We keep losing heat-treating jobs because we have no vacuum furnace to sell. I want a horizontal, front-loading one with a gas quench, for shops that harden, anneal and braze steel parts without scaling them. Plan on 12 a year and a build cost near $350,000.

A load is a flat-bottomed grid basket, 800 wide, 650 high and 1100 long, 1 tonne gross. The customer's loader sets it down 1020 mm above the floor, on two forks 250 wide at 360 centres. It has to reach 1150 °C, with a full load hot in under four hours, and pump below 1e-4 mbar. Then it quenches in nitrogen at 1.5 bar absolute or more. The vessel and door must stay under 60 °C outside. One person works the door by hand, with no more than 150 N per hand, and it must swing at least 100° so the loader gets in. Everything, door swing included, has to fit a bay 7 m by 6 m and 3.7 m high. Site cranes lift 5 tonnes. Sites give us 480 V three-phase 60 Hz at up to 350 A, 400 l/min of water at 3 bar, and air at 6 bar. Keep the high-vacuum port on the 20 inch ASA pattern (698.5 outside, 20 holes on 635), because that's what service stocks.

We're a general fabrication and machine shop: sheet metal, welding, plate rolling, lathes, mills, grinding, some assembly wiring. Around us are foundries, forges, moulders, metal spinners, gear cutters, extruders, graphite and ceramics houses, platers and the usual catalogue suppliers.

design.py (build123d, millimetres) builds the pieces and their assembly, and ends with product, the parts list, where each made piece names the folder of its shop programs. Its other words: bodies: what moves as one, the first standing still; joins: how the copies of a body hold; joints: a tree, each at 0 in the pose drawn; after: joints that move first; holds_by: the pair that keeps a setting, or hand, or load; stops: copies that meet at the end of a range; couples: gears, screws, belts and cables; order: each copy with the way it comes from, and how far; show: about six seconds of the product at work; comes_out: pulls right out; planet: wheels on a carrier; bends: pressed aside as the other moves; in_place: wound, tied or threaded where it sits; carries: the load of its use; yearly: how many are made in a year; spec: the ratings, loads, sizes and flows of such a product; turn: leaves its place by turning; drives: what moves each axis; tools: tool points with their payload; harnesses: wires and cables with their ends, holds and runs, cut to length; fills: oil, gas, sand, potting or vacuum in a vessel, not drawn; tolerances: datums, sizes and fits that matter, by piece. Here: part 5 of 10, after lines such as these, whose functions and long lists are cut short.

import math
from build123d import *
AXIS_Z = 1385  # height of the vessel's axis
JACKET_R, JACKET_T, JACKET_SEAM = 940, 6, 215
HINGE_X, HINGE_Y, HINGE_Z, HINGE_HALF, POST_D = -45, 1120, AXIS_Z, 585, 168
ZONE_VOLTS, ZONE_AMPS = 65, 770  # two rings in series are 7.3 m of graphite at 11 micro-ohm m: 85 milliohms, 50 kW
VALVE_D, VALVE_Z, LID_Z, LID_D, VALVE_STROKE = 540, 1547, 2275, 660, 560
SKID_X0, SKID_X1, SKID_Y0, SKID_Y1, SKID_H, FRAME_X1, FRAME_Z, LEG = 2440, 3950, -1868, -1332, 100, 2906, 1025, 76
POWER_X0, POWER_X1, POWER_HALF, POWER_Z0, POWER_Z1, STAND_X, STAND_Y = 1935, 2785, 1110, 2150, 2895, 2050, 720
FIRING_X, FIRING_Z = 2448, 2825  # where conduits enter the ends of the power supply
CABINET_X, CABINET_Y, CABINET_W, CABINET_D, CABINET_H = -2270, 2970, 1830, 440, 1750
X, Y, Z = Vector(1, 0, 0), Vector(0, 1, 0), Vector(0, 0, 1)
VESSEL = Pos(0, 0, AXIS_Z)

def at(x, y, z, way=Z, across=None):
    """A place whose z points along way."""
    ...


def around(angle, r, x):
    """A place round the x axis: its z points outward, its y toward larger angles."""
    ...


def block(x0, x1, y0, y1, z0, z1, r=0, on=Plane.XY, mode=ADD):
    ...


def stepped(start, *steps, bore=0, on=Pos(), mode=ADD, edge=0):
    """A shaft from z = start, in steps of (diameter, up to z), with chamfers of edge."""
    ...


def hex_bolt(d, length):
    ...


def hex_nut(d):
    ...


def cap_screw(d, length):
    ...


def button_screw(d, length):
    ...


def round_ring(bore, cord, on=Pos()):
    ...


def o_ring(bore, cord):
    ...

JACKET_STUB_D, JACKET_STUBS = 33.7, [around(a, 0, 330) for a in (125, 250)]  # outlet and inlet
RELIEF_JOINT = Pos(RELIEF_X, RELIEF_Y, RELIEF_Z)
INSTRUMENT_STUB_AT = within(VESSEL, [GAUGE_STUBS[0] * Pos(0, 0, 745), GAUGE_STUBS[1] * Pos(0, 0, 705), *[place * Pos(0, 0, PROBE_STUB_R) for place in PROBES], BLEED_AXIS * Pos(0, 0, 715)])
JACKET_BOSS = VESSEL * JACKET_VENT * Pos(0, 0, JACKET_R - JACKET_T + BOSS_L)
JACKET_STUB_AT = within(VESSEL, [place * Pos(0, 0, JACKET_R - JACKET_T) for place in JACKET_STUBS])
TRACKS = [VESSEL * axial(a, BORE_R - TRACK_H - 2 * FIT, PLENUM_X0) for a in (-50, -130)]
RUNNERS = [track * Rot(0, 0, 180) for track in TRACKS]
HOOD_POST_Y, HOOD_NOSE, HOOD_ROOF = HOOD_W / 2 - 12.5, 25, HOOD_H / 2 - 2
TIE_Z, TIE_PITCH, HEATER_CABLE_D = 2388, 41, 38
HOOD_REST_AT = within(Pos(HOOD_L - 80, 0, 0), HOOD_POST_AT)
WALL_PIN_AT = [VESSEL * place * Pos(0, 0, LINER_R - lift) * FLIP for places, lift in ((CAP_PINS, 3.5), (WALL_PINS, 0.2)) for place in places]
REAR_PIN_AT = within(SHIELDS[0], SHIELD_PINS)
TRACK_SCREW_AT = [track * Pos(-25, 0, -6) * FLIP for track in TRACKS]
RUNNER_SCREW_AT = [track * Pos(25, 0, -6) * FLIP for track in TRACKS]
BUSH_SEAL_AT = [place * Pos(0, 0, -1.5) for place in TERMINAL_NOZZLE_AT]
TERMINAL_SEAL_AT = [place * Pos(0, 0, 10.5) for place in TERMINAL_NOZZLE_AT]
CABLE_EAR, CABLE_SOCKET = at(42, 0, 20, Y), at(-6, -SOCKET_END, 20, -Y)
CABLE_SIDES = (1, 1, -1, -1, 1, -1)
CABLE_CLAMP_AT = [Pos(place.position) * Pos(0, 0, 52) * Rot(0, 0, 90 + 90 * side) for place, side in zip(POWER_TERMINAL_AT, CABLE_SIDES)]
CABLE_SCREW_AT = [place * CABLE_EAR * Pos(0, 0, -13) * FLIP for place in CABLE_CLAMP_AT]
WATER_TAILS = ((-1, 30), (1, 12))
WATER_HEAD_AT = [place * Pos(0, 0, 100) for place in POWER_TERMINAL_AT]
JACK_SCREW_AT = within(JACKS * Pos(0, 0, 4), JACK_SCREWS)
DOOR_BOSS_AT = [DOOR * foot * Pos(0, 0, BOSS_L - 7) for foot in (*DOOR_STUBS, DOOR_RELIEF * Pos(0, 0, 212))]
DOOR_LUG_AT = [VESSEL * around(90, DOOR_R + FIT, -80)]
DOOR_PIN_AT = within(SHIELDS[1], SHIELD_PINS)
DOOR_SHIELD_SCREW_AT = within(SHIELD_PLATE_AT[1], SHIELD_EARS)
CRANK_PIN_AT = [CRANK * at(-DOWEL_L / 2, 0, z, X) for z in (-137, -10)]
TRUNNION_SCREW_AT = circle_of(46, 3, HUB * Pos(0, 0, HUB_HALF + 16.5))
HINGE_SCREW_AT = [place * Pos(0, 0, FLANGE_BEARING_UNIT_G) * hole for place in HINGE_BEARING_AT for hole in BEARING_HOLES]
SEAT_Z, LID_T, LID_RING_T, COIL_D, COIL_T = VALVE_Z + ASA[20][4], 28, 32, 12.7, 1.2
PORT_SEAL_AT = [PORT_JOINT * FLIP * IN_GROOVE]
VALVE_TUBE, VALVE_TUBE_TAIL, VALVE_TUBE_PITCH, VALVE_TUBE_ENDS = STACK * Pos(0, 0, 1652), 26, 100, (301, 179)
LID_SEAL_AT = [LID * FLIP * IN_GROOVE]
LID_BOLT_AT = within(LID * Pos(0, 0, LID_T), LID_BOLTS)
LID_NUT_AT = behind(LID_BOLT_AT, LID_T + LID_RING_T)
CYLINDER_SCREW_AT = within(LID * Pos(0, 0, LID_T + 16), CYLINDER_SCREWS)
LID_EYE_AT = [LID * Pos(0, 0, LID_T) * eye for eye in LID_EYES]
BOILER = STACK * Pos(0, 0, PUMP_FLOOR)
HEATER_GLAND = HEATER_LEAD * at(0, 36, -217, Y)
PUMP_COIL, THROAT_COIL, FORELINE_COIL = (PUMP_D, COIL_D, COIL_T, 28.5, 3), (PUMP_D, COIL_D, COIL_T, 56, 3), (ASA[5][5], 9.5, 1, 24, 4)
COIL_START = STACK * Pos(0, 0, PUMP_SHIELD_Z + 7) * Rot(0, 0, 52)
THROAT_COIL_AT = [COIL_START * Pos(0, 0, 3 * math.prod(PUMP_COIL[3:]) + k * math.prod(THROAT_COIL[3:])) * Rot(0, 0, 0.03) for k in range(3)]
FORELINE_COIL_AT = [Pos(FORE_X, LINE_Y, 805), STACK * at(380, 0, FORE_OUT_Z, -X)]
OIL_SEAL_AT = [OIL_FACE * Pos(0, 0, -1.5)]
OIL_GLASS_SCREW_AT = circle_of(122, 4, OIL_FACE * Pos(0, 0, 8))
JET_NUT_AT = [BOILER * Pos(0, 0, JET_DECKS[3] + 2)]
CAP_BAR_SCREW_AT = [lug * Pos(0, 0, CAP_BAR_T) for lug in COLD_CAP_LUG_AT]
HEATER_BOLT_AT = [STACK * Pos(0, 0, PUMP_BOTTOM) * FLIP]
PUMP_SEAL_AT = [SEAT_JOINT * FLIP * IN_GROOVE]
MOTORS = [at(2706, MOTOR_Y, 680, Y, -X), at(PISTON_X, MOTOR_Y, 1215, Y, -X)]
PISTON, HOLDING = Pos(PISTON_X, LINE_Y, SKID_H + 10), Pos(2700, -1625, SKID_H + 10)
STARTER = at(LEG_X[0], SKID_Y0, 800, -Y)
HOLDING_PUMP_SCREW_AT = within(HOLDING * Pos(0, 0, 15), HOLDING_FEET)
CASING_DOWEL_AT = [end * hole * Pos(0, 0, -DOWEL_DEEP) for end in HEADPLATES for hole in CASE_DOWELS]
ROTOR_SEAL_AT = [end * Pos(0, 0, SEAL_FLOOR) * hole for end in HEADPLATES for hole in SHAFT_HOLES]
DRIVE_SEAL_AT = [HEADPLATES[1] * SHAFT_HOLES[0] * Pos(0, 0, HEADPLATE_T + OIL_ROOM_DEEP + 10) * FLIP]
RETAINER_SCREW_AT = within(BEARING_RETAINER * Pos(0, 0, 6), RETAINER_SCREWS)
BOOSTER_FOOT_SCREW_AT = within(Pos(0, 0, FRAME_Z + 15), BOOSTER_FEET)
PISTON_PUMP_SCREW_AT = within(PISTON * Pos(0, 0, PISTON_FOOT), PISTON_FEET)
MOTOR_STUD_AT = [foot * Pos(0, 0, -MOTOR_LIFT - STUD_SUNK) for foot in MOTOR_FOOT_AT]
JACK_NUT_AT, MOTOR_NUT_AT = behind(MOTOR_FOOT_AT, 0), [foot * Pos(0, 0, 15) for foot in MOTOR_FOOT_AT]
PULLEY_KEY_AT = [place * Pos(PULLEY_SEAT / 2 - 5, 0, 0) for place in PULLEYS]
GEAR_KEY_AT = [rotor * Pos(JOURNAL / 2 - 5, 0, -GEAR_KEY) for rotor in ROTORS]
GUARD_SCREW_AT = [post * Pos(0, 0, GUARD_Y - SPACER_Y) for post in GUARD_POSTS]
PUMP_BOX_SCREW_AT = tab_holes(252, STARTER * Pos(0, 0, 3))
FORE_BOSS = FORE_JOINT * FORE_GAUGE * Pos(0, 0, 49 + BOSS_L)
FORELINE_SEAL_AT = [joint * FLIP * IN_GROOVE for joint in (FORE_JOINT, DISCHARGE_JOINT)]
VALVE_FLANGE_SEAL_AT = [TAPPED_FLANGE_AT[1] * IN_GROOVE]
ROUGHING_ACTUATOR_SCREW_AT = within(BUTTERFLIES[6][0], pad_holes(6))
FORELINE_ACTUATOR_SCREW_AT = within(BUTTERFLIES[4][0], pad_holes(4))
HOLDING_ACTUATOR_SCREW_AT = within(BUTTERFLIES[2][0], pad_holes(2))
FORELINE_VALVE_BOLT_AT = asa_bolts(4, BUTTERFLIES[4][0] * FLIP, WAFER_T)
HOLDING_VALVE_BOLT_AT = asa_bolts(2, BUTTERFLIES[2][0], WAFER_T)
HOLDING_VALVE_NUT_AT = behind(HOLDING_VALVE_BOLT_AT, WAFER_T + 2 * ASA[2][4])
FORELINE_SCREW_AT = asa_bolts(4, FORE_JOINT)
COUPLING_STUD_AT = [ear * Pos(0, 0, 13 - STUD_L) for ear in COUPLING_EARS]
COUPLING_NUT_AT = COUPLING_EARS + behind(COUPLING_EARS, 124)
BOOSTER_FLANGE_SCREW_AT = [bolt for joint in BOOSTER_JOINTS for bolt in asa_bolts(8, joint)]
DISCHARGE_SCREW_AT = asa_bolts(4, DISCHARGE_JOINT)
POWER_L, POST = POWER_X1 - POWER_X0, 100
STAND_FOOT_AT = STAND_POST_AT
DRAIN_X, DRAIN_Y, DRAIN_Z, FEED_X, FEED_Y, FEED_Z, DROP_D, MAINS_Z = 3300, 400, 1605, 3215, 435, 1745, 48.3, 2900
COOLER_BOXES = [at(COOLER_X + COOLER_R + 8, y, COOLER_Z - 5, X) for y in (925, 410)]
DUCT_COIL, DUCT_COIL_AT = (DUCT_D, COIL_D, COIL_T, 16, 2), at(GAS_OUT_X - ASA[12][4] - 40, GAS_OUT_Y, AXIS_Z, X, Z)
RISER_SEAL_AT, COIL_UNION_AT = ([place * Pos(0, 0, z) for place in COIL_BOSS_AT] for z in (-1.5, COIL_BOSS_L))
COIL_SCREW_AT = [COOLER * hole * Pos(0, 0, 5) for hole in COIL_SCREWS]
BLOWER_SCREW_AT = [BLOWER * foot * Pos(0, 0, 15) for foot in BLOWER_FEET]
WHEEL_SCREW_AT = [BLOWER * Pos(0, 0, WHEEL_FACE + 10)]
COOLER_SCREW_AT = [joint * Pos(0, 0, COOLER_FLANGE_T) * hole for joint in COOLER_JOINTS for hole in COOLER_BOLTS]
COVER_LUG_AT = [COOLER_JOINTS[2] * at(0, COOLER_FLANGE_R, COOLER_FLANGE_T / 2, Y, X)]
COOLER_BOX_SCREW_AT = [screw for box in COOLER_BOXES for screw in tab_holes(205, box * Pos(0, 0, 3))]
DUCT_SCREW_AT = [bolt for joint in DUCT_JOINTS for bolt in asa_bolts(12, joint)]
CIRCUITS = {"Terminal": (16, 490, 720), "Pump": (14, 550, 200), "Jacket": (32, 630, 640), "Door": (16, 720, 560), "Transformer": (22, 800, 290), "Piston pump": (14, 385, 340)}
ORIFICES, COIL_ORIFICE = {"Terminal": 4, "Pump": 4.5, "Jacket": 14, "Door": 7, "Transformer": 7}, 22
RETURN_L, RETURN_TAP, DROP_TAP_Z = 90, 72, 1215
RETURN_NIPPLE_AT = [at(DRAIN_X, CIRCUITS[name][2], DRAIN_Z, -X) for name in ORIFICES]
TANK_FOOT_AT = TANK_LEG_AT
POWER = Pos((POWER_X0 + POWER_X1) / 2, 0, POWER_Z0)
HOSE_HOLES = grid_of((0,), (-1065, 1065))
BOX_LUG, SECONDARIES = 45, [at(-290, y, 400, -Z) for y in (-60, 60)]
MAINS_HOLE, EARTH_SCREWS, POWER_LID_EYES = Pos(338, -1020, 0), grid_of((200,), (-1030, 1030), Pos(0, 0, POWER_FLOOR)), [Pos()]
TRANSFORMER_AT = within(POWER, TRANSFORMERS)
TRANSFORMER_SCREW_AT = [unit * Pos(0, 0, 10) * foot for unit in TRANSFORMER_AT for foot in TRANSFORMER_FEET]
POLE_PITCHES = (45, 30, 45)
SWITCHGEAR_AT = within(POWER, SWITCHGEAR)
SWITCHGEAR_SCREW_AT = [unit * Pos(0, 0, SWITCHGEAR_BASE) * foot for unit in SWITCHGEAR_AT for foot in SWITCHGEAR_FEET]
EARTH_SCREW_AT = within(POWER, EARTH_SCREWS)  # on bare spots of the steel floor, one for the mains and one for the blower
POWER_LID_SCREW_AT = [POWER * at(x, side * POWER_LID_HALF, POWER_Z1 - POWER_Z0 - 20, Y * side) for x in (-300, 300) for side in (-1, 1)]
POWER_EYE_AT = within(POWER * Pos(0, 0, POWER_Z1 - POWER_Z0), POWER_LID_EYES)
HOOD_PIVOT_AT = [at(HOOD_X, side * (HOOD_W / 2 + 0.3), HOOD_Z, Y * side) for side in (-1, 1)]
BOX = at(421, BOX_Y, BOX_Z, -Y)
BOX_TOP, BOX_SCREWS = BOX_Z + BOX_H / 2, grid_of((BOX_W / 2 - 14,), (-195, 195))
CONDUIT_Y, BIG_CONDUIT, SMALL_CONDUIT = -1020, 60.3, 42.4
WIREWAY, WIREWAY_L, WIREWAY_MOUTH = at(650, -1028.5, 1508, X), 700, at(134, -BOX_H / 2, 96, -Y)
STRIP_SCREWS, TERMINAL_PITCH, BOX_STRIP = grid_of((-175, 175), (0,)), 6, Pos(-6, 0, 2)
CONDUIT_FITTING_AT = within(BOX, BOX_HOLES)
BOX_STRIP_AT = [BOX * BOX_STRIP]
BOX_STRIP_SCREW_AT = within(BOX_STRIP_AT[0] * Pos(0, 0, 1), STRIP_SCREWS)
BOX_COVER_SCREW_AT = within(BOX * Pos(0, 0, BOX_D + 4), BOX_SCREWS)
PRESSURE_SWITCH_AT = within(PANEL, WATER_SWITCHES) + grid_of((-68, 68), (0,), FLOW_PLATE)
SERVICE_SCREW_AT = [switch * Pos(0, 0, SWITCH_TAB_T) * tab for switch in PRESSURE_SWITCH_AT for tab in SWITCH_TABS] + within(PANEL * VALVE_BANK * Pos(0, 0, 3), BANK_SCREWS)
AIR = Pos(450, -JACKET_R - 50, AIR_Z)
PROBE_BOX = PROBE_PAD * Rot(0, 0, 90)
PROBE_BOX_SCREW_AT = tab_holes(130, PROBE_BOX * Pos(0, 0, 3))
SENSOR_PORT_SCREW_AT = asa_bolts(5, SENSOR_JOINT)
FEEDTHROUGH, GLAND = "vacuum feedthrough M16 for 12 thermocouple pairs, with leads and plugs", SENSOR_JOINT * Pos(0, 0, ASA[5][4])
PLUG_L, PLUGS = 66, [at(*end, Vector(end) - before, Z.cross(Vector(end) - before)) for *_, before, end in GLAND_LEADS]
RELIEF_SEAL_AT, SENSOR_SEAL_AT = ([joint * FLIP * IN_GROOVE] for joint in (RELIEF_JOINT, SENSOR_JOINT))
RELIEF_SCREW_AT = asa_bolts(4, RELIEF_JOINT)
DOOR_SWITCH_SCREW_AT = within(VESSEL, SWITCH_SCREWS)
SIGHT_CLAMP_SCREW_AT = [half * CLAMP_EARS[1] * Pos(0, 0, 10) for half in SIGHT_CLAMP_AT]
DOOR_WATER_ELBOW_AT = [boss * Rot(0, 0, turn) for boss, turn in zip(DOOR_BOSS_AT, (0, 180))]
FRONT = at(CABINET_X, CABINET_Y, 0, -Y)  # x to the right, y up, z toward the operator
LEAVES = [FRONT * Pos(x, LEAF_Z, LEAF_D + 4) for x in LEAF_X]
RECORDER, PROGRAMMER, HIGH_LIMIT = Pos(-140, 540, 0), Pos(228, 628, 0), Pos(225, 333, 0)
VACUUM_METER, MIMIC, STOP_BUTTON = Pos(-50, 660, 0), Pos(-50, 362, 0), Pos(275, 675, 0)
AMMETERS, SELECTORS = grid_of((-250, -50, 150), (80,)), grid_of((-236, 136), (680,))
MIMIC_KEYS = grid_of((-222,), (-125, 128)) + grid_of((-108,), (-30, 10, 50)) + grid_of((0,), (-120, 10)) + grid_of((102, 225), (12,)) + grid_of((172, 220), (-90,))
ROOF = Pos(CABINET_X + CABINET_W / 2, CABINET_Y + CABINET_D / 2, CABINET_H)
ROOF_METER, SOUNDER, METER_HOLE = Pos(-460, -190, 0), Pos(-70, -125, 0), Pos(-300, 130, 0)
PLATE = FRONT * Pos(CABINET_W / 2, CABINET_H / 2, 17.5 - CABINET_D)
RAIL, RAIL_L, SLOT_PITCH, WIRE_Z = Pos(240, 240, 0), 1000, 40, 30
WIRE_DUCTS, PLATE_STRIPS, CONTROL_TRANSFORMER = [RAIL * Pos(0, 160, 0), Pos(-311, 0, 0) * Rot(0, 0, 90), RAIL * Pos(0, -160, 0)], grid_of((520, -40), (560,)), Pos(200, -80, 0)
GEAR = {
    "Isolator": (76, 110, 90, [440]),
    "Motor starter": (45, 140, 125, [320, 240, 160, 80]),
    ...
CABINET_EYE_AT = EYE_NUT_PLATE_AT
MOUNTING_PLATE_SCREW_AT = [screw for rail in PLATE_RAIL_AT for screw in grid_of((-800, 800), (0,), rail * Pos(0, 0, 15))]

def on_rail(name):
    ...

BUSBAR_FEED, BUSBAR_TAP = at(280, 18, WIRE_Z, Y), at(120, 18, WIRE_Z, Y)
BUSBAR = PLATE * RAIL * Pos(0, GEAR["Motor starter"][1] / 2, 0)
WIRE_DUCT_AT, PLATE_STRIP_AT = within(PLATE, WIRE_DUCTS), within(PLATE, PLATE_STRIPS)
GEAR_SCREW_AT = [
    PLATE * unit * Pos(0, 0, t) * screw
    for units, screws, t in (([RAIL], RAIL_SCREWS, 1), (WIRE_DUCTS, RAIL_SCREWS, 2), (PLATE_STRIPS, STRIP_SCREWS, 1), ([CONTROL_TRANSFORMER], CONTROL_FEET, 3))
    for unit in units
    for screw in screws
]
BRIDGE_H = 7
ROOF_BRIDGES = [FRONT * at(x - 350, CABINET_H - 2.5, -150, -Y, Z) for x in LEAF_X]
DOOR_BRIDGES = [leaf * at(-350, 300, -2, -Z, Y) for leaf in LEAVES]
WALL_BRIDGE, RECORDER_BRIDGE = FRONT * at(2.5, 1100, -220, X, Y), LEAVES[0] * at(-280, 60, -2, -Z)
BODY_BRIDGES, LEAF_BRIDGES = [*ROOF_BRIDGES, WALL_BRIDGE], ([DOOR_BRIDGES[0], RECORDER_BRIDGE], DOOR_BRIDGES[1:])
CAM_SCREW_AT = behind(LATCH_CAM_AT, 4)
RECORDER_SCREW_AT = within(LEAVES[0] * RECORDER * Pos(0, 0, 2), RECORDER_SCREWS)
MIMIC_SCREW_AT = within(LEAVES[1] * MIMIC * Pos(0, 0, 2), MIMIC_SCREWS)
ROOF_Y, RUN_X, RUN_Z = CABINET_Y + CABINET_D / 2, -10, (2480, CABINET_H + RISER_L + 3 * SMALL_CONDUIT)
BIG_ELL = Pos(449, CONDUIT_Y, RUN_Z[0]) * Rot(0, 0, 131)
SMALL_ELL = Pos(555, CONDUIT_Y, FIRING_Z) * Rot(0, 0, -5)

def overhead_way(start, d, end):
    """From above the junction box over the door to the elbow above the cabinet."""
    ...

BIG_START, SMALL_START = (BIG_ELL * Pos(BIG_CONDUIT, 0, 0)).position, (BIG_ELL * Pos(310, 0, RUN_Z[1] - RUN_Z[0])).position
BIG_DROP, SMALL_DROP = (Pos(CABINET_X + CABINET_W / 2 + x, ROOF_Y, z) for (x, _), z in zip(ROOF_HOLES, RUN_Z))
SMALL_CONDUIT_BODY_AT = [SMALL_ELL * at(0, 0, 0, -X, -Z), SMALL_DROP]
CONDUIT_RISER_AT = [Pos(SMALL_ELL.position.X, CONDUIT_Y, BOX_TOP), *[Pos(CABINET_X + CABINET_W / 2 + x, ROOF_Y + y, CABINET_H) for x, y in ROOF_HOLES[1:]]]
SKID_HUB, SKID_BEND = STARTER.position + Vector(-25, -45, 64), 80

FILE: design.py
def make_o_ring_560x7():
    return o_ring(560, 7)


def make_o_ring_150x7():
    return o_ring(150, 7)


def make_cap_screw_m6x20():
    return cap_screw(6, 20)


def make_hex_nut_m16():
    return hex_nut(16)


def make_hex_screw_m20x45():
    return hex_bolt(20, 45)


def make_hex_screw_m16x45():
    return hex_bolt(16, 45)


def make_eye_bolt():
    with BuildPart() as piece:
        stepped(-27, (16, 0), (35, 10))
        round_ring(35, 14, at(0, 0, 32, Y))
    return piece.part


def make_retainer_pin():
    """A molybdenum pin with its washer and twist bar."""
    with BuildPart() as piece:
        stepped(-74, (5, 0), (32, 1.5))
        block(-12, 12, -2, 2, 1.5, 5)
    return piece.part


def make_button_screw_m6x12():
    return button_screw(6, 12)


def make_button_screw_m5x8():
    return button_screw(5, 8)


def make_hex_screw_m12x16():
    return hex_bolt(12, 16)


def make_hex_screw_m16x90():
    return hex_bolt(16, 90)


def make_hex_nut_m12():
    return hex_nut(12)


def make_hex_screw_m8x14():
    return hex_bolt(8, 14)

COMMON = {
    "Hex screw M10x20": TRACK_SCREW_AT + RUNNER_SCREW_AT + DOOR_SHIELD_SCREW_AT + COIL_SCREW_AT + OIL_GLASS_SCREW_AT + RETAINER_SCREW_AT,
    "Hex screw M12x30": TRUNNION_SCREW_AT + BOOSTER_FOOT_SCREW_AT + CABLE_SCREW_AT + CAP_BAR_SCREW_AT + HOLDING_PUMP_SCREW_AT + PISTON_PUMP_SCREW_AT + CYLINDER_SCREW_AT,
    "O-ring 560x7": PORT_SEAL_AT + PUMP_SEAL_AT + LID_SEAL_AT,
    "O-ring 150x7": FORELINE_SEAL_AT + RELIEF_SEAL_AT + SENSOR_SEAL_AT + VALVE_FLANGE_SEAL_AT,
    "Cap screw M6x20": ROUGHING_ACTUATOR_SCREW_AT + FORELINE_ACTUATOR_SCREW_AT + HOLDING_ACTUATOR_SCREW_AT + SIGHT_CLAMP_SCREW_AT + DOOR_SWITCH_SCREW_AT,
    "Hex nut M16": HOLDING_VALVE_NUT_AT + LID_NUT_AT,
    "Hex screw M20x45": BOOSTER_FLANGE_SCREW_AT + DUCT_SCREW_AT + WHEEL_SCREW_AT,
    "Hex screw M16x45": COOLER_SCREW_AT + SENSOR_PORT_SCREW_AT + FORELINE_SCREW_AT + DISCHARGE_SCREW_AT + RELIEF_SCREW_AT + BLOWER_SCREW_AT + HINGE_SCREW_AT,
    "Eye bolt": LID_EYE_AT + CABINET_EYE_AT,
    "Retainer pin": WALL_PIN_AT + REAR_PIN_AT + DOOR_PIN_AT,
    "O-ring 66x4": BUSH_SEAL_AT + OIL_SEAL_AT + TERMINAL_SEAL_AT + RISER_SEAL_AT,
    "Button screw M6x12": POWER_LID_SCREW_AT + BOX_COVER_SCREW_AT + CAM_SCREW_AT + SERVICE_SCREW_AT + PROBE_BOX_SCREW_AT + PUMP_BOX_SCREW_AT + COOLER_BOX_SCREW_AT,
    "Button screw M5x8": MIMIC_SCREW_AT + RECORDER_SCREW_AT + JACK_SCREW_AT + GEAR_SCREW_AT + BOX_STRIP_SCREW_AT,
    "Hex screw M12x16": HOOD_PIVOT_AT + TRANSFORMER_SCREW_AT + SWITCHGEAR_SCREW_AT + EARTH_SCREW_AT,
    "Hex screw M16x90": LID_BOLT_AT + FORELINE_VALVE_BOLT_AT + HOLDING_VALVE_BOLT_AT + HEATER_BOLT_AT,
    "Hex nut M12": JET_NUT_AT + COUPLING_NUT_AT + JACK_NUT_AT + MOTOR_NUT_AT,
    "Pulley key": PULLEY_KEY_AT + GEAR_KEY_AT,
    "Hex screw M8x14": MOUNTING_PLATE_SCREW_AT + GUARD_SCREW_AT,
    "Terminal strip": PLATE_STRIP_AT + BOX_STRIP_AT,
    "Tie bridge": BODY_BRIDGES + LEAF_BRIDGES[0] + LEAF_BRIDGES[1],
    "Stud M12x150": MOTOR_STUD_AT + COUPLING_STUD_AT,
    "Dowel pin": CRANK_PIN_AT + CASING_DOWEL_AT,
    "Sling lug": DOOR_LUG_AT + COVER_LUG_AT + POWER_EYE_AT,
    "Foot plate": STAND_FOOT_AT + TANK_FOOT_AT,
    "Zone track": TRACKS + RUNNERS,
    "Rotor seal": ROTOR_SEAL_AT + DRIVE_SEAL_AT,
    "Threaded boss": [JACKET_BOSS, FORE_BOSS, *DOOR_BOSS_AT],
}  # all the places of each


def names(name, places):
    return [f"{name}-{k + 1}" for k, place in enumerate(COMMON.get(name, places)) if any(place is wanted for wanted in places)]


# ---------------------------------------------------------------- wiring and hoses

# An end names its pins by their nets: a wire or core joins the pins of one name
FLEX, THIN_FLEX = "grey conduit 16", "grey conduit 12"
WIRED = "Blower conduit-1"  # most is laid once the conduits stand, before the covers go on


def numbered(name, count):
    return " ".join(f"{name}{k + 1}" for k in range(count))


def spot(place, x=0, y=0, z=0):
    return (place * Pos(x, y, z)).position


def terminals(copy, place, nets, by="ferrule", pitch=TERMINAL_PITCH):
    """A row of terminals along the place's x; wires leave along its z, and are connected once they are drawn in. Bridged terminals take one wire."""
    row = nets.split()
    pins = {net: spot(place, pitch * (row.index(net) - (len(row) - 1) / 2)) for net in row}
    return {"on": copy, "by": by, "at": place.position, "out": place.z_axis.direction, "row": place.x_axis.direction, "pins": pins, "fitted_in_place": True}


def entry(copy, place, nets, by="lead"):
    """Where a cable goes into a unit, to the terminals within."""
    return terminals(copy, place, nets, by, 0.5)


def free_end(place, nets, by, pitch):
    """Wire ends that lie on no piece."""
    end = {**terminals("", place, nets, by, pitch), "body": "frame"}
    del end["on"]
    return end


def strip_end(number, *groups, side=1, level=WIRE_Z):
    """Neighbouring groups of a terminal strip, from above or from below."""
    row = [(group, net) for group, nets in STRIPS[number].items() for net in nets.split()]
    used = [k for k, (group, _) in enumerate(row) if group in (groups or STRIPS[number])]
    place = COMMON["Terminal strip"][number - 1] * at(TERMINAL_PITCH * (used[0] + used[-1] + 1 - len(row)) / 2, 27 * side, level, Y * side)
    return terminals(f"Terminal strip-{number}", place, " ".join(row[k][1] for k in used))


def fork(point, along):
    return {"at": Vector(point), "along": along}


def tie(copy, point, along):
    return {"tie": copy, **fork(point, along)}


def bridge(place, d):
    """A bundle of diameter d, tied to the bridge at this place."""
    return tie(*names("Tie bridge", [place]), spot(place, z=BRIDGE_H + d / 2), place.x_axis.direction)


def mount(copy, point, along):
    """A stuck-on cable mount."""
    return {"by": "glue", "on": copy, **fork(point, along)}


def fitting(number):
    place = CONDUIT_FITTING_AT[number - 1]
    return {"by": f"Conduit fitting-{number}", **fork(spot(place, z=12), place.z_axis.direction)}


def run(*via, **words):
    return {"via": [item if isinstance(item, str) else Vector(item) for item in via], **words}


def harness(name, ends, holds, runs, cables=(), gauge=None, after=None):
    """cables: (kind, from, to, amps, diameter if it is ready-made); gauge gives the single wire and the amps of each other net."""
    runs = [{**way, "via": [way["via"][0], length, *way["via"][1:]]} for way, length in zip(runs, CUT_LENGTHS.get(name, []) + [0] * len(runs))]
    made = {"name": name, "ends": ends, "holds": holds, "runs": runs, "wires": [], "cables": [], **({"after": after} if after else {})}
    for kind, a, b, amps, *d in cables:
        nets = [] if d else [net for net in ends[a]["pins"] if net in ends[b]["pins"]][: int(kind.split("x")[0])]
        cores = [[net, net, net, *(("green-yellow", 0) if net == "PE" else ("black", amps))] for net in nets]
        made["cables"].append({"kind": kind, "from": a, "to": b, **({"d": d[0], "amps": amps} if d else {"cores": cores})})
    in_cables = {core[0] for sheathed in made["cables"] for core in sheathed.get("cores", ())}
    for net in dict.fromkeys(net for end in ends.values() if gauge for net in end["pins"] if net not in in_cables):
        stops = [f"{key}.{net}" for key, end in ends.items() if net in end["pins"]]
        made["wires"] += [[net, a, b, *gauge(net)] for a, b in zip(stops, stops[1:])]
    return made


def cable(name, kind, amps, *way, d=None, cover=None, bare=0, after=WIRED):
    """One cable along its ends, holds and points; its first bare runs have no cover."""
    stops = [k for k, item in enumerate(way) if isinstance(item, dict)]
    keys = ["from", *[f"hold{k}" for k in range(1, len(stops) - 1)], "to"]
    runs = [run(keys[k], *way[stops[k] + 1 : stops[k + 1]], keys[k + 1], **({"cover": cover} if cover and k >= bare else {})) for k in range(len(stops) - 1)]
    return harness(name, {"from": way[0], "to": way[-1]}, {key: way[k] for key, k in zip(keys[1:-1], stops[1:-1])}, runs, [(kind, "from", "to", amps, *[d] * bool(d))], after=after)


def panel_gauge(net):
    if net in PHASES.split():
        return "25 mm2 black 600 V flex", 43
    if net in ("B1", "B2"):
        return "10 mm2 black 600 V flex", 2
    if net in (PUMP_NETS + " " + BOILER_NETS).split():
        return ("4 mm2 green-yellow", 0) if net == "PE" else (f"{6 if net in BOILER_NETS else 4} mm2 black 600 V", LOAD_AMPS[int(net[1]) - 1])
    return ("1.5 mm2 red 600 V", 4) if net in ("H1", "H2", "X1", "L", "SAFE") else ("1.5 mm2 white", 4) if net == "N" else ("0.75 mm2 blue", 2 if net in ("+24V", "0V") else 0.1)


PHASES, MAINS = numbered("L", 3), "L N PE"
FIRE, AMPS, KEYS, LAMPS, VALVES = numbered("FIRE", 3), numbered("AMP", 3), numbered("KEY", len(MIMIC_KEYS)), numbered("LAMP", 7), numbered("Y", 6)
LOADS = [f"U{k} V{k} W{k}" for k in (1, 2, 3, 4)]  # booster, piston pump, holding pump, boiler
LOAD_AMPS = (12.5, 12.5, 1.6, 14.4)
PUMP_NETS, BOILER_NETS = " ".join(LOADS[:3]) + " PE", LOADS[3] + " PE"
WORK_PROBES = numbered("TCP", 12) + " " + numbered("TCN", 12)
CONTROL_PROBE, LIMIT_PROBE = "SP1 SN1", "SP2 SN2"
EVENTS = "PARTIAL QUENCH COOL"  # the programmer calls for partial pressure, ends the soak, and frees the vent once the load is cool
FIELD = {
    "bleed": "BLEED BREAK N PE",  # the gas valve and the vacuum break valve
    "dial": "+24V PRESSURE",
    "door": "+24V DOOR",
    "bank": f"{VALVES} N PE",
    **{f"water{k}": f"+24V WATER{k}" for k in range(1, 6)},
    "quench": "+24V WATER6 WATER7 VENT FILL N PE",
    "firing": f"{FIRE} {AMPS} 0V HEAT BLOWER L N",
    "reed": "+24V OPEN SHUT",
}
CONTROL_NETS = " ".join(dict.fromkeys(" ".join(FIELD.values()).split()))
STRIPS = {
    1: {"readout": MAINS, "sounder": "HORN N", "control": CONTROL_NETS, "pumps": PUMP_NETS, "boiler": BOILER_NETS},
    2: {"left": f"{MAINS} {FIRE} 0V RUN CALL HEAT +24V {EVENTS} TRIP", "right": f"{MAINS} +24V 0V ROUGH VAC AUTO START STOP1 STOP2 {AMPS} {LAMPS} {KEYS}", "gauge": "G24 G0 GOUT", "foreline": "FH FS FC"},
    3: FIELD,
}


def panel_wiring():
    """Single wires in the ducts; each unit's wires go in at the nearest slot."""
    rows = [("Isolator", 1, -1, PHASES)]
    rows += [("Motor starter", k + 1, -1, f"{load} K{k + 1} N") for k, load in enumerate(LOADS)]
    rows += [("Circuit breaker", 1, 1, "B1 B2"), ("Circuit breaker", 1, -1, "H1 H2"), ("Circuit breaker", 2, -1, "X1"), ("Circuit breaker", 2, 1, "L")]
    rows += [("DC supply", 1, -1, MAINS), ("DC supply", 1, 1, "+24V 0V"), ("Safety relay", 1, 1, "0V STOP1 STOP2"), ("Safety relay", 1, -1, "L SAFE")]
    rows += [("Controller", 1, 1, f"+24V 0V DOOR OPEN SHUT PRESSURE ROUGH VAC AUTO START {EVENTS} TRIP {numbered('WATER', 7)} {KEYS}"), ("Controller", 1, -1, f"SAFE {numbered('K', 4)} {VALVES} BLEED BREAK VENT FILL CALL BLOWER RUN HORN {LAMPS}")]
    ends = {f"{name} {k} {'top' if side > 0 else 'foot'}": gear_end(name, k, side, nets) for name, k, side, nets in rows}
    ends.update(feed=terminals("Starter busbar-1", BUSBAR * BUSBAR_FEED, PHASES, pitch=15), tap=terminals("Starter busbar-1", BUSBAR * BUSBAR_TAP, "B1 B2", pitch=15))
    ends["transformer"] = terminals("Control transformer-1", PLATE * CONTROL_TRANSFORMER * at(0, 65, WIRE_Z, Y), "H1 H2 X1 N PE", pitch=10)
    ends.update(control=strip_end(1, "readout", "sounder", "control", side=-1), power=strip_end(1, "pumps", "boiler", side=-1), left=strip_end(2, "left", side=-1), right=strip_end(2, "right", side=-1))
    (_, upper, _), (riser, _, _), (_, lower, _) = (duct.position for duct in WIRE_DUCTS)
    slots = {key: (SLOT_PITCH * round(u / SLOT_PITCH), upper if v > RAIL.position.Y else lower) for key, end in ends.items() for u, v, _ in [spot(PLATE.inverse(), *end["at"])]}
    line = sorted(set(slots.values()), key=lambda slot: (slot[0] - riser) * (-1 if slot[1] == upper else 1))
    first, *line, last = line
    number = {first: 0, last: len(line) - 1, **{slot: k for k, slot in enumerate(line)}}
    runs = [run(f"slot{number[slot]}", *[spot(PLATE, *slot, WIRE_Z) - ends[key]["out"] * off for off in (0, 38 if key in ("feed", "tap") else 56)[slot in line :]], key, dressed=True) for key, slot in slots.items()]
    for k, (a, b) in enumerate(zip(line, line[1:])):
        corners = [spot(PLATE, riser, v, WIRE_Z) for v in (upper, lower) if a[1] != b[1]]
        runs.append(run(f"slot{k}", *corners, f"slot{k + 1}", dressed=True, **{"in": f"Wire duct-{2 if corners else 1 if a[1] == upper else 3}"}))
    return harness("Panel", ends, {f"slot{k}": fork(spot(PLATE, *slot, WIRE_Z), X) for k, slot in enumerate(line)}, runs, gauge=panel_gauge, after="Starter busbar-1")


def gear_end(name, number, side, nets):
    w, h, _, _ = GEAR[name]
    return terminals(f"{name}-{number}", on_rail(name)[number - 1] * at(0, side * h / 2, WIRE_Z, Y * side), nets, pitch=w / len(nets.split()))


def door_wiring(side, units, lift, spine):
    """From the strip along the roof, down beside the hinge, and over the door by the points of spine. units: copy, place, depth, nets."""
    k, door = ("left", "right").index(side), f"{side.capitalize()} cabinet door-1"
    ends = {"strip": strip_end(2, *(("left",), ("right", "gauge", "foreline"))[k], level=38)}
    holds = {"roof": bridge(ROOF_BRIDGES[k], 2 * lift), "door0": bridge(DOOR_BRIDGES[k], 2 * lift)}
    holds.update({f"door{j}": mount(door, spot(LEAVES[k], x, y, -2 - lift), way) for j, (x, y, way) in enumerate(spine, 1)})
    runs = [run("strip", ends["strip"]["at"] + Z * 150, holds["roof"]["at"] + Vector(0, 110, -20), "roof", cover="spiral"), run("roof", spot(LEAVES[k], -350, 700, -70), "door0", cover="spiral")]
    runs += [run(f"door{j}", f"door{j + 1}", cover="ties") for j in range(len(spine))]
    for copy, place, depth, nets in units:
        ends[copy] = terminals(copy, LEAVES[k] * place * at(0, 0, -depth, -Z), nets)
        near = min(list(holds)[2:], key=lambda key: (holds[key]["at"] - ends[copy]["at"]).length)
        runs.append(run(near, holds[near]["at"] + Y * (depth + 58 - lift), ends[copy]["at"] + Y * 60, copy, **({"cover": "ties"} if MAINS in nets else {"dressed": True})))
    powered = [key for key, end in ends.items() if "L" in end["pins"]]
    return harness(f"{side.capitalize()} door", ends, holds, runs, [("3x0.75 flex cable", a, b, 0.6) for a, b in zip(powered, powered[1:])], lambda net: ("0.75 mm2 blue flex", 0.1))


LEFT_UNITS = [("High-limit unit-1", HIGH_LIMIT, 110, f"{MAINS} CALL HEAT +24V TRIP"), ("Programmer-1", PROGRAMMER, 170, f"{MAINS} {FIRE} 0V RUN +24V {EVENTS}"), ("Recorder-1", RECORDER, 198, MAINS)]
RIGHT_UNITS = [
    *[(f"Ammeter-{k + 1}", place, 50, f"AMP{k + 1} 0V") for k, place in enumerate(AMMETERS)],
    *[(f"Mimic key-{k + 1}", MIMIC * place, 38, f"+24V KEY{k + 1} 0V") for k, place in enumerate(MIMIC_KEYS)],
    ("Stop button-1", STOP_BUTTON, 45, "STOP1 +24V STOP2"),
    *[(f"Selector switch-{k + 1}", SELECTORS[k], 45, f"+24V {net}") for k, net in enumerate(("AUTO", "START"))],
    ("Alarm lamps-1", MIMIC * Pos(0, 128, 0), 38, f"0V {LAMPS}"),
    ("Vacuum controller-1", VACUUM_METER, 160, f"{MAINS} +24V ROUGH VAC G24 G0 GOUT FH FS FC"),
]


def overhead_points(start, d, drop):
    """Up from the cabinet, and through an overhead conduit to its far end."""
    far, first, second, near = overhead_way(start, d, drop)
    bends = [corner + (other - corner).normalized() * reach for corner, others, reach in ((second, (near, first), 250), (first, (second, far), 94)) for other in others]
    return [spot(drop, z=CABINET_H - start.Z), *elbow_points(drop, d), bends[0], second + Vector(-73, -73), *bends[1:], far]


def elbow_points(place, d):
    return [spot(place, z=-3 * d), spot(place, -0.15 * d, 0, -1.2 * d), spot(place, 0.25 * d, 0, -0.25 * d), spot(place, 1.5 * d)]


def wireway_points(lane, to=WIREWAY_L):
    """From the junction box's floor along the wireway."""
    return [spot(BOX * WIREWAY_MOUTH) + Y * lane, spot(WIREWAY, lane, 12, -70), spot(WIREWAY, lane, 0, to)]


def control_trunk():
    groups = ("control", "pumps", "boiler")
    ends = {group: strip_end(1, group) for group in groups}
    ends.update(box=strip_end(3, level=20), skid=entry("Pump terminal box-1", at(*SKID_HUB, -X), PUMP_NETS), heater=entry("Boiler heater-1", BOILER * HEATER_GLAND, BOILER_NETS, "screw"))
    holds = {"cabinet": fork(spot(BIG_DROP, z=CABINET_H - RUN_Z[0] - 20), Z), "riser": fork(spot(BIG_ELL, z=BOX_TOP - RUN_Z[0] - 20), Z), "wireway": tie("Wireway-1", spot(WIREWAY, 0, -16, WIREWAY_L - 10), X)}
    runs = [
        *[run(group, "cabinet") for group in groups],
        run("cabinet", *overhead_points(BIG_START, BIG_CONDUIT, BIG_DROP)[:-1], *elbow_points(BIG_ELL, BIG_CONDUIT)[::-1], "riser"),
        run("riser", "box"),
        run("riser", *wireway_points(0, 300), "wireway"),
        run("wireway", (1700, -1010, 1380), (2200, -920, 980), *[SKID_HUB + Vector(-SKID_BEND, y) for y in (880, 780, 400, 70)], "skid"),
        run("wireway", (1480, -1060, 1400), (1420, -1150, 700), (1260, -1120, 300), spot(BOILER * HEATER_GLAND, z=100), "heater", cover=FLEX),
    ]
    return harness("Control trunk", ends, holds, runs, [("34x0.75 cable", "control", "box", 0.3), ("10x4 cable", "pumps", "skid", LOAD_AMPS[0]), ("4x4 silicone cable", "boiler", "heater", LOAD_AMPS[3])], after=WIRED)


def signal_trunk():
    """Thermocouple and gauge cables keep apart from the motors', in the small conduit. Compensating cable runs unbroken to each instrument."""
    ends = {group: strip_end(2, group, level=20) for group in ("gauge", "foreline")}
    ends["recorder"] = terminals("Recorder-1", LEAVES[0] * RECORDER * at(0, -80, -198, -Z), WORK_PROBES)
    ends["programmer"] = terminals("Programmer-1", LEAVES[0] * PROGRAMMER * at(0, -50, -170, -Z), CONTROL_PROBE)
    ends["limit"] = terminals("High-limit unit-1", LEAVES[0] * HIGH_LIMIT * at(0, -32, -110, -Z), LIMIT_PROBE)
    ends["gland"] = entry("Sensor gland-1", GLAND * PLUGS[0] * Pos(0, 0, PLUG_L), WORK_PROBES)
    ends["probe box"] = entry("Probe box-1", PROBE_BOX * at(40, 0, 25, X), f"{CONTROL_PROBE} {LIMIT_PROBE}")
    ends["chamber"] = entry("Vacuum gauge-1", INSTRUMENT_STUB_AT[0] * Pos(0, 0, 225), STRIPS[2]["gauge"])
    ends["riser"] = entry("Foreline gauge-1", FORE_BOSS * at(0, -130, 32, -Y), STRIPS[2]["foreline"])
    holds = {"cabinet": fork(spot(SMALL_DROP, z=CABINET_H - RUN_Z[1] - 20), Z), "mouth": fork(SMALL_START - BIG_ELL.x_axis.direction * 10, BIG_ELL.x_axis.direction)}
    holds.update(door=bridge(RECORDER_BRIDGE, 12), wall=bridge(WALL_BRIDGE, 12))
    holds.update({key: mount("Left cabinet door-1", spot(LEAVES[0], x, y, -7), way) for key, x, y, way in (("low", 130, 130, X), ("high", 320, 420, Z))})
    runs = [
        *[run(group, ends[group]["at"] + Vector(-100, -40, 130), "cabinet") for group in ("gauge", "foreline")],
        run("recorder", spot(LEAVES[0], -130, 380, -290), spot(LEAVES[0], -150, 100, -130), "door"),
        run("programmer", spot(LEAVES[0], 240, 560, -250), spot(LEAVES[0], 310, 510, -170), spot(LEAVES[0], 320, 490, -50), "high"),
        run("high", spot(LEAVES[0], 310, 200, -10), "low"),
        run("limit", spot(LEAVES[0], 225, 280, -190), spot(LEAVES[0], 225, 180, -140), spot(LEAVES[0], 200, 135, -40), "low"),
        run("low", spot(LEAVES[0], -100, 80, -10), "door"),
        run("door", spot(LEAVES[0], -385, -10, -60), spot(FRONT, 60, 700, -90), spot(FRONT, 30, 720, -200), "wall"),
        run("wall", "cabinet"),
        run("cabinet", *overhead_points(SMALL_START, SMALL_CONDUIT, SMALL_DROP), "mouth"),
        run("mouth", (270, -880, 2490), (250, -930, 2300), (190, -1020, 2060), (180, -1090, 1830), (190, -1135, 1590), "gland", cover="yellow sleeve"),
        run("mouth", (380, -830, 2565), (600, -850, 2420), (780, -930, 2100), (825, -930, 1860), "probe box", cover="white sleeve"),
        run("mouth", (340, -820, 2570), (400, -720, 2520), "chamber", cover="white sleeve"),
        run("mouth", (400, -860, 2580), (900, -1000, 2480), (1480, -1250, 2380), (1570, -1350, 2000), (1690, -1390, 1700), "riser", cover="white sleeve"),
    ]
    cables = [("24x0.25 thermocouple cable", "recorder", "gland", 0), ("3x0.25 screened cable", "gauge", "chamber", 0.1), ("3x0.25 screened cable", "foreline", "riser", 0.1)]
    cables += [("2x0.25 screened type S thermocouple cable", unit, "probe box", 0) for unit in ("programmer", "limit")]
    return harness("Signal trunk", ends, holds, runs, cables, after=WIRED)


def switchgear_end(k, y, nets):
    """A unit's poles at one end, or its coil in the middle."""
    return terminals(("Contactor-1", "Blower starter-1", "Main breaker-1")[k], SWITCHGEAR_AT[k] * Pos(0, y, 150 if y else 200), nets, "screw", POLE_PITCHES[k] if y else 12)


def earth_ring(k, way):
    return {**terminals(names("Hex screw M12x16", EARTH_SCREW_AT)[k], EARTH_SCREW_AT[k] * at(0, 0, 0, way), "PE", "ring M12"), "row": Z}


def firing_wiring():
    """Firing signals, current signals, the contactors' coils, and the main breaker's undervoltage release."""
    ends = {"box": strip_end(3, "firing", level=38), "heat": switchgear_end(0, 0, "HEAT N"), "blower": switchgear_end(1, 0, "BLOWER N"), "release": switchgear_end(2, 0, "L N")}
    ends.update({f"zone{k}": terminals(f"Transformer-{k + 1}", unit * at(150, -100, 655, X), f"FIRE{k + 1} AMP{k + 1} 0V") for k, unit in enumerate(TRANSFORMER_AT)})
    holds = {f"top{k}": mount(f"Transformer-{k + 1}", spot(unit, 135, -170, 688 - k), Y) for k, unit in enumerate(TRANSFORMER_AT)}
    way = [CONDUIT_RISER_AT[0].position, *elbow_points(SMALL_CONDUIT_BODY_AT[0], SMALL_CONDUIT)[::-1], spot(SMALL_ELL, 1830), (FIRING_X - 17, -POWER_HALF - 50, FIRING_Z), (FIRING_X, -POWER_HALF, FIRING_Z)]
    runs = [run("box", *way, "top0", **{"in": "Firing conduit-1"}), run("top0", "top1", cover="ties"), run("top1", "top2", cover="ties")]
    runs += [run(f"top{k}", spot(unit, 200, -120, 695), f"zone{k}") for k, unit in enumerate(TRANSFORMER_AT)]
    runs += [run(f"top{(k + 1) % 3}", spot(SWITCHGEAR_AT[k], -60, -60, 560), key) for k, key in enumerate(("heat", "blower", "release"))]
    return harness("Firing", ends, holds, runs, [(f"{len(ends[key]['pins'])}x0.5 cable", "box", key, 0.3) for key in list(ends)[1:]], after=WIRED)

def power_wiring():
    """The mains come in through the floor to the main breaker; the three zones hang between the phases."""
    mains = free_end(POWER * MAINS_HOLE * Pos(0, 0, -60), PHASES + " PE", "open", 4)
    gauge = lambda net: ("95 mm2 green-yellow flex", 0) if net == "PE" else ("185 mm2 black 600 V flex", 240)
    ends = {"mains": mains, "breaker": switchgear_end(2, -70, PHASES), "earth": earth_ring(0, -X)}
    runs = [run("mains", "fork"), run("fork", spot(SWITCHGEAR_AT[2], 0, -195, 400), "breaker"), run("fork", spot(EARTH_SCREW_AT[0], 30, 0, 300), spot(EARTH_SCREW_AT[0], -100, 0, 110), "earth")]
    yield harness("Mains", ends, {"fork": fork(spot(POWER * MAINS_HOLE, z=150), Z)}, runs, gauge=gauge, after="Contactor-1")
    ends = {"breaker": switchgear_end(2, 70, PHASES), "heat": switchgear_end(0, -70, PHASES)}
    way = [spot(SWITCHGEAR_AT[2], 0, 230, 320), spot(SWITCHGEAR_AT[0], 0, -230, 320)]
    yield harness("Heat feed", ends, {}, [run("breaker", *way, "heat")], gauge=gauge, after="Contactor-1")
    ends = {"heat": switchgear_end(0, -50, PHASES), "blower": switchgear_end(1, -70, PHASES)}
    yield harness("Blower feed", ends, {}, [run("heat", spot(SWITCHGEAR_AT[0], -50, 40, 330), spot(SWITCHGEAR_AT[0], -40, 330, 320), "blower")], gauge=lambda net: ("25 mm2 black 600 V flex", 57), after="Contactor-1")
    ends = {"heat": switchgear_end(0, 70, "T1 T2 T3"), **{f"zone{k}": terminals(f"Transformer-{k + 1}", unit * at(150, 0, 600, X), f"T{k + 1} T{(k + 1) % 3 + 1}", "screw", 60) for k, unit in enumerate(TRANSFORMER_AT)}}
    runs = [run("heat", spot(SWITCHGEAR_AT[0], 0, 70, 380), spot(unit, 310, 110 if k < 2 else -110, 560), f"zone{k}") for k, unit in enumerate(TRANSFORMER_AT)]
    wires = [[net, f"heat.{net}", f"{key}.{net}", "50 mm2 black 600 V flex", 104] for key in list(ends)[1:] for net in ends[key]["pins"]]
    yield {**harness("Zone feeds", ends, {}, runs, after="Contactor-1"), "wires": wires}


def heater_cable(k):
    """From a terminal under the hood's end, through the power supply's floor, to its transformer."""
    side, lane, zone = CABLE_SIDES[k], (2, 1, 2, 1, 0, 0)[k], (2, 0, 1)[k // 2]
    lug, bar = CABLE_CLAMP_AT[k] * CABLE_SOCKET, TRANSFORMER_AT[zone] * SECONDARIES[(side > 0) == (lane != 1)] * Pos(0, 0, BOX_LUG)
    ends = [{"on": copy, "by": by, "at": place.position, "out": place.z_axis.direction} for copy, place, by in ((f"Cable clamp-{k + 1}", lug, "solder"), (f"Transformer-{zone + 1}", bar, "screw"))]
    rest, far = f"Hood rest-{1 + (side > 0)}", side * (270 + 80 * lane)
    way = [(lug.position.X + 170, side * (235 + 15 * lane), 2410 - 15 * lane)] * bool(k < 5) + [tie(rest, (HOOD_REST_AT[0].position.X, side * (HOOD_POST_Y - HEATER_CABLE_D / 2 - 1), TIE_Z - TIE_PITCH * lane), X)]
    way += [(1800, far, 2260), (1880, far, 2110), (1950, far, 2040), (2020, far, POWER_Z0)]
    return cable(f"Heater cable {k + 1}", "single-core silicone flex power cable of 500 mm2, air-cooled", ZONE_AMPS, ends[0], *way, {**ends[1], "after": "Contactor-1"}, d=HEATER_CABLE_D, after=names("Hex screw M12x30", CABLE_SCREW_AT)[k])


def nipple(copy, place, bore=8):
    """A hose fitting; on a wide port it is named by a point toward the rim, where it seats."""
    return {"on": copy, "by": "fitting", "at": spot(place, (bore - 8) * 0.53), "out": place.z_axis.direction}


def on_jacket(angle, x, lift):
    return (VESSEL * around(angle, JACKET_R + lift, x)).position


def coil_end(copy, place, sizes, end):
    body, d, _, pitch, turns = sizes
    return nipple(copy, place * at((body + d) / 2, 0, pitch * turns * end, Y if end else -Y), 12)


def circuit(name, *ways):
    """Hoses from the feed manifold through one cooled piece after another to the drain manifold."""
    d, feed, drain = CIRCUITS[name]
    copy, reach = (f"Return nipple-{list(ORIFICES).index(name) + 1}", RETURN_L) if name in ORIFICES else ("Drain manifold-1", 44)
    ways = [[nipple("Feed manifold-1", at(FEED_X - 30, feed, FEED_Z, -X), d - 6), *ways[0]], *ways[1:-1], [*ways[-1], nipple(copy, at(DRAIN_X - reach, drain, DRAIN_Z, -X), 16 if name in ORIFICES else d - 6)]]
    return [cable(f"{name} hose {k + 1}", f"{'red' if k and name != 'Door' else 'blue'} rubber hose {d}x{d - 6}", 0, *way, d=d) for k, way in enumerate(ways)]


def door_hose(k, side, angle):
    """From an elbow on the door round the hinge post, above the arm and clear of its stop, and on along the vessel."""
    z, elbow = AXIS_Z + 455 + 15 * side, DOOR_WATER_ELBOW_AT[k]
    way = [nipple(f"Door water elbow-{k + 1}", elbow * at(0, 45, 16, Y)), (-265, 450, AXIS_Z + 650 * side), *[mount("Door outer head-1", (-262, 700, AXIS_Z), Z)] * (side < 0)]
    way += [(-250, 760, z), mount("Hinge post-1", (HINGE_X - POST_D / 2 - 9, HINGE_Y, z), Y), (-20, 1260, z), (140, 1230, z), (300, 1080, z)]
    return way + [mount("Jacket-1", on_jacket(angle, x, 9), X) for x in (640, 1100, 1560)]


def water_hoses():
    duct = [coil_end("Duct coil-1", DUCT_COIL_AT, DUCT_COIL, end) for end in (0, 1)]
    yield from circuit("Door", [(2900, 740, 1750), (2600, 830, 1770), (2000, 850, 1790), *door_hose(1, -1, 154)[::-1]], [*door_hose(0, 1, 151), (2000, 825, 1830), (2190, 760, 1720), (2150, 480, 1580), duct[0]], [duct[1], (2200, 30, 1640), (2400, 150, 1720), (2950, 540, 1640)])
    tails = [[nipple(f"Water head-{k + 1}", head * at(42 * side, 0, z, X * side)) for side, z in WATER_TAILS] for k, head in enumerate(WATER_HEAD_AT)]
    there = [(2600, 330, 1900), (2200, 160, 2030), mount("Stand tie-2", (STAND_X, 100, 2009), X), (1870, 100, 2250), *[mount("Jacket-1", on_jacket(96, x, 9), X) for x in (1560, 900, 250)], (70, 70, 2430), tails[0][0]]
    back = [tails[-1][1], (1400, 0, 2470), mount("Jacket-1", on_jacket(90, 1620, 9), X), (1875, 0, 2250), mount("Stand tie-2", (STAND_X, 0, 2009), X), (2600, 250, 1850), (2980, 690, 1665)]
    yield from circuit("Terminal", there, *[[a[1], b[0]] for a, b in zip(tails, tails[1:])], back)
    ports = [[nipple(f"Transformer-{k + 1}", TRANSFORMER_AT[k] * at(0, 250 * side, 470, Y * side)) for side in (1, -1)] for k in (2, 1, 0)]
    out, into = ([spot(POWER * hole, z=z) for z in (350, 0, -60)] for hole in HOSE_HOLES)
    yield from circuit("Transformer", [(2980, 850, 1720), (2520, 1030, 1880), *into[::-1], ports[0][0]], *[[a[1], b[0]] for a, b in zip(ports, ports[1:])], [ports[-1][1], *out, (2380, -1010, 1950), (2450, -880, 1990), mount("Stand beam-1", (2470, -STAND_Y, POWER_Z0 - POST - 12), Y), (2580, -450, 1980), (2950, -100, 1780)])
    low, high = (nipple(f"Jacket stub-{k + 1}", stub * Pos(0, 0, 70), JACKET_STUB_D - 8) for k, stub in sorted(enumerate(JACKET_STUB_AT), key=lambda item: item[1].position.Z))
    yield from circuit("Jacket", [(2750, 560, 1500), (2450, 480, 900), (2250, 430, 160), (1800, 400, 120), (700, 400, 100), (400, 410, 220), low], [high, (430, 660, 2320), (800, 590, 2180), mount("Jacket-1", on_jacket(127, 1400, 17), X), (1800, 600, 2090), (1940, 590, 1850), (2400, 580, 1700), (2900, 630, 1560)])
    over = [[(2750, 50, 1650 + lane), (2560, -620, 1500), (2400, -1100, 1200), mount("Frame top-1", (2470, -1440 - lane, FRAME_Z + 8), X), (2720, -1480 - lane, FRAME_Z + 12), mount("Frame top-1", (2888 - lane, -1830, FRAME_Z + 8), Y), (2890, -1960, 980)] for lane in (0, 20)]
    inlet, outlet = nipple("Piston pump-1", PISTON * at(-400, -370, 610, -X)), nipple("Piston pump-1", PISTON * at(-300, -340, 110, -Y))
    yield from circuit("Piston pump", [*over[0], (2960, -1930, 760), inlet], [outlet, (3230, -1950, 215), (3000, -1930, 335), (2880, -1930, 665), *over[1][::-1]])
    valve = [nipple("Valve cooling tube-1", VALVE_TUBE * Rot(0, 0, VALVE_TUBE_ENDS[0]) * at((VALVE_D + COIL_D) / 2, VALVE_TUBE_TAIL, z, Y), 12) for z in (0, 5 * VALVE_TUBE_PITCH)]
    upright, level = ([coil_end(f"Foreline coil-{k + 1}", place, FORELINE_COIL, end) for end in (0, 1)] for k, place in enumerate(FORELINE_COIL_AT))
    yield from circuit(
        "Pump",
        [(2700, 100, 1750), (2620, -620, 1600), (2460, -790, 1600), mount("Stand post-1", (STAND_X, -STAND_Y - 58, 1600), X), (1700, -1150, 2050), (1490, -1520, 2150), valve[1]],
        [valve[0], (1490, -1560, 1650), (1500, -1330, 1640), (1380, -1160, 1590), (1250, -1130, 1480), {**coil_end("Throat coil-3", THROAT_COIL_AT[2], THROAT_COIL, 1), "after": "Throat coil-3"}],
        [coil_end("Pump coil-1", COIL_START, PUMP_COIL, 0), (1480, -1500, 780), (1600, -1650, 790), (1780, -1660, 805), upright[0]],
        [upright[1], (1820, -1390, 880), (1650, -1380, 780), level[0]],
        [level[1], (1490, -1400, 465), (1620, -1300, 500), (1950, -1200, 900), (2330, -1000, 1300), (2900, -200, 1650)],
    )


def air_tube(lane, copy, port, *way):
    """From the solenoid bank along the shell, and up behind the diffusion pump."""
    z, angle = 1080 - 25 * lane, -18.5 - 0.85 * lane
    ends = [nipple("Solenoid bank-1", at(518, -985, z, X)), nipple(copy, port)]
    clips = [mount("Jacket-1", on_jacket(angle, x, 6), X) for x in (880, 1200)]
    return cable(f"Air tube {lane + 1}", "white PU hose 10x8", 0, ends[0], *clips, (1440 + 13 * lane, -1080, 1130 - 13 * lane), *way, ends[1], d=10)


def relief_air_tube():
    """Air from the set's small regulator loads the relief valve's lid."""
    along = [mount("Jacket-1", on_jacket(-27, x, 6), X) for x in (880, 1200)]
    upward = [mount("Jacket-1", on_jacket(angle, 1465, 6), Plane(around(angle, 0, 0)).y_dir) for angle in (14, 46)]
    ends = nipple("Air set-1", AIR * Pos(172, 0, 95)), nipple("Relief valve-1", RELIEF_JOINT * at(0, -106, 132, -Y))
    return cable("Relief air", "white PU hose 10x8", 0, ends[0], (625, -975, 910), *along, (1400, -930, 1020), (1460, -985, 1300), upward[0], on_jacket(30, 1465, 12), upward[1], (1440, -660, 2380), ends[1], d=10)


def switch_entry(k, side=1):
    return entry(f"Pressure switch-{k}", PRESSURE_SWITCH_AT[k - 1] * at(-66, 10 + 14 * side, 50, Y * side), f"+24V WATER{k}")


def pump_box(x, y, way, k):
    return entry("Pump terminal box-1", STARTER * at(x, y, 57, way), LOADS[k] + " PE")


def cooler_box(x, y, way, nets):
    return entry("Cooler terminal box-1", COOLER_BOXES[1] * at(x, y, 42, way), nets)


def motor_entry(k):
    return entry(f"Pump motor-{k + 1}", MOTORS[k] * at(146, 0, -230, -Z), LOADS[k] + " PE")


def readout_points(lane):
    return [spot(ROOF * METER_HOLE, lane + x, y, z) for x, y, z in ((70, -30, -120), (0, 0, -40), (0, 0, 20), (-50, 10, 65))]


def sensing_tube(k):
    """From a water switch along the service plate to the end of its circuit."""
    port, y = PRESSURE_SWITCH_AT[k] * at(0, -150, 40, -Y), RETURN_NIPPLE_AT[k].position.Y
    way = [spot(port, 40, 0, 50), mount("Jacket-1", on_jacket(-16.5 + 0.3 * k, 1330, 3), X), (1720, -945, 1180), mount("Stand post-1", (STAND_X, -STAND_Y - 53, 1290 + 6 * k), X)]
    way += [(2400, -790, 1380), (2600, -620, 1480), (2800, 0, 1750), (3120, y - 25, DRAIN_Z + 85)]
    return cable(f"Sensing tube {k + 1}", "blue PA hose 4x2", 0, nipple(f"Pressure switch-{k + 1}", port), *way, nipple(f"Return nipple-{k + 1}", RETURN_NIPPLE_AT[k] * at(0, -17, RETURN_TAP, -Y)), d=4)
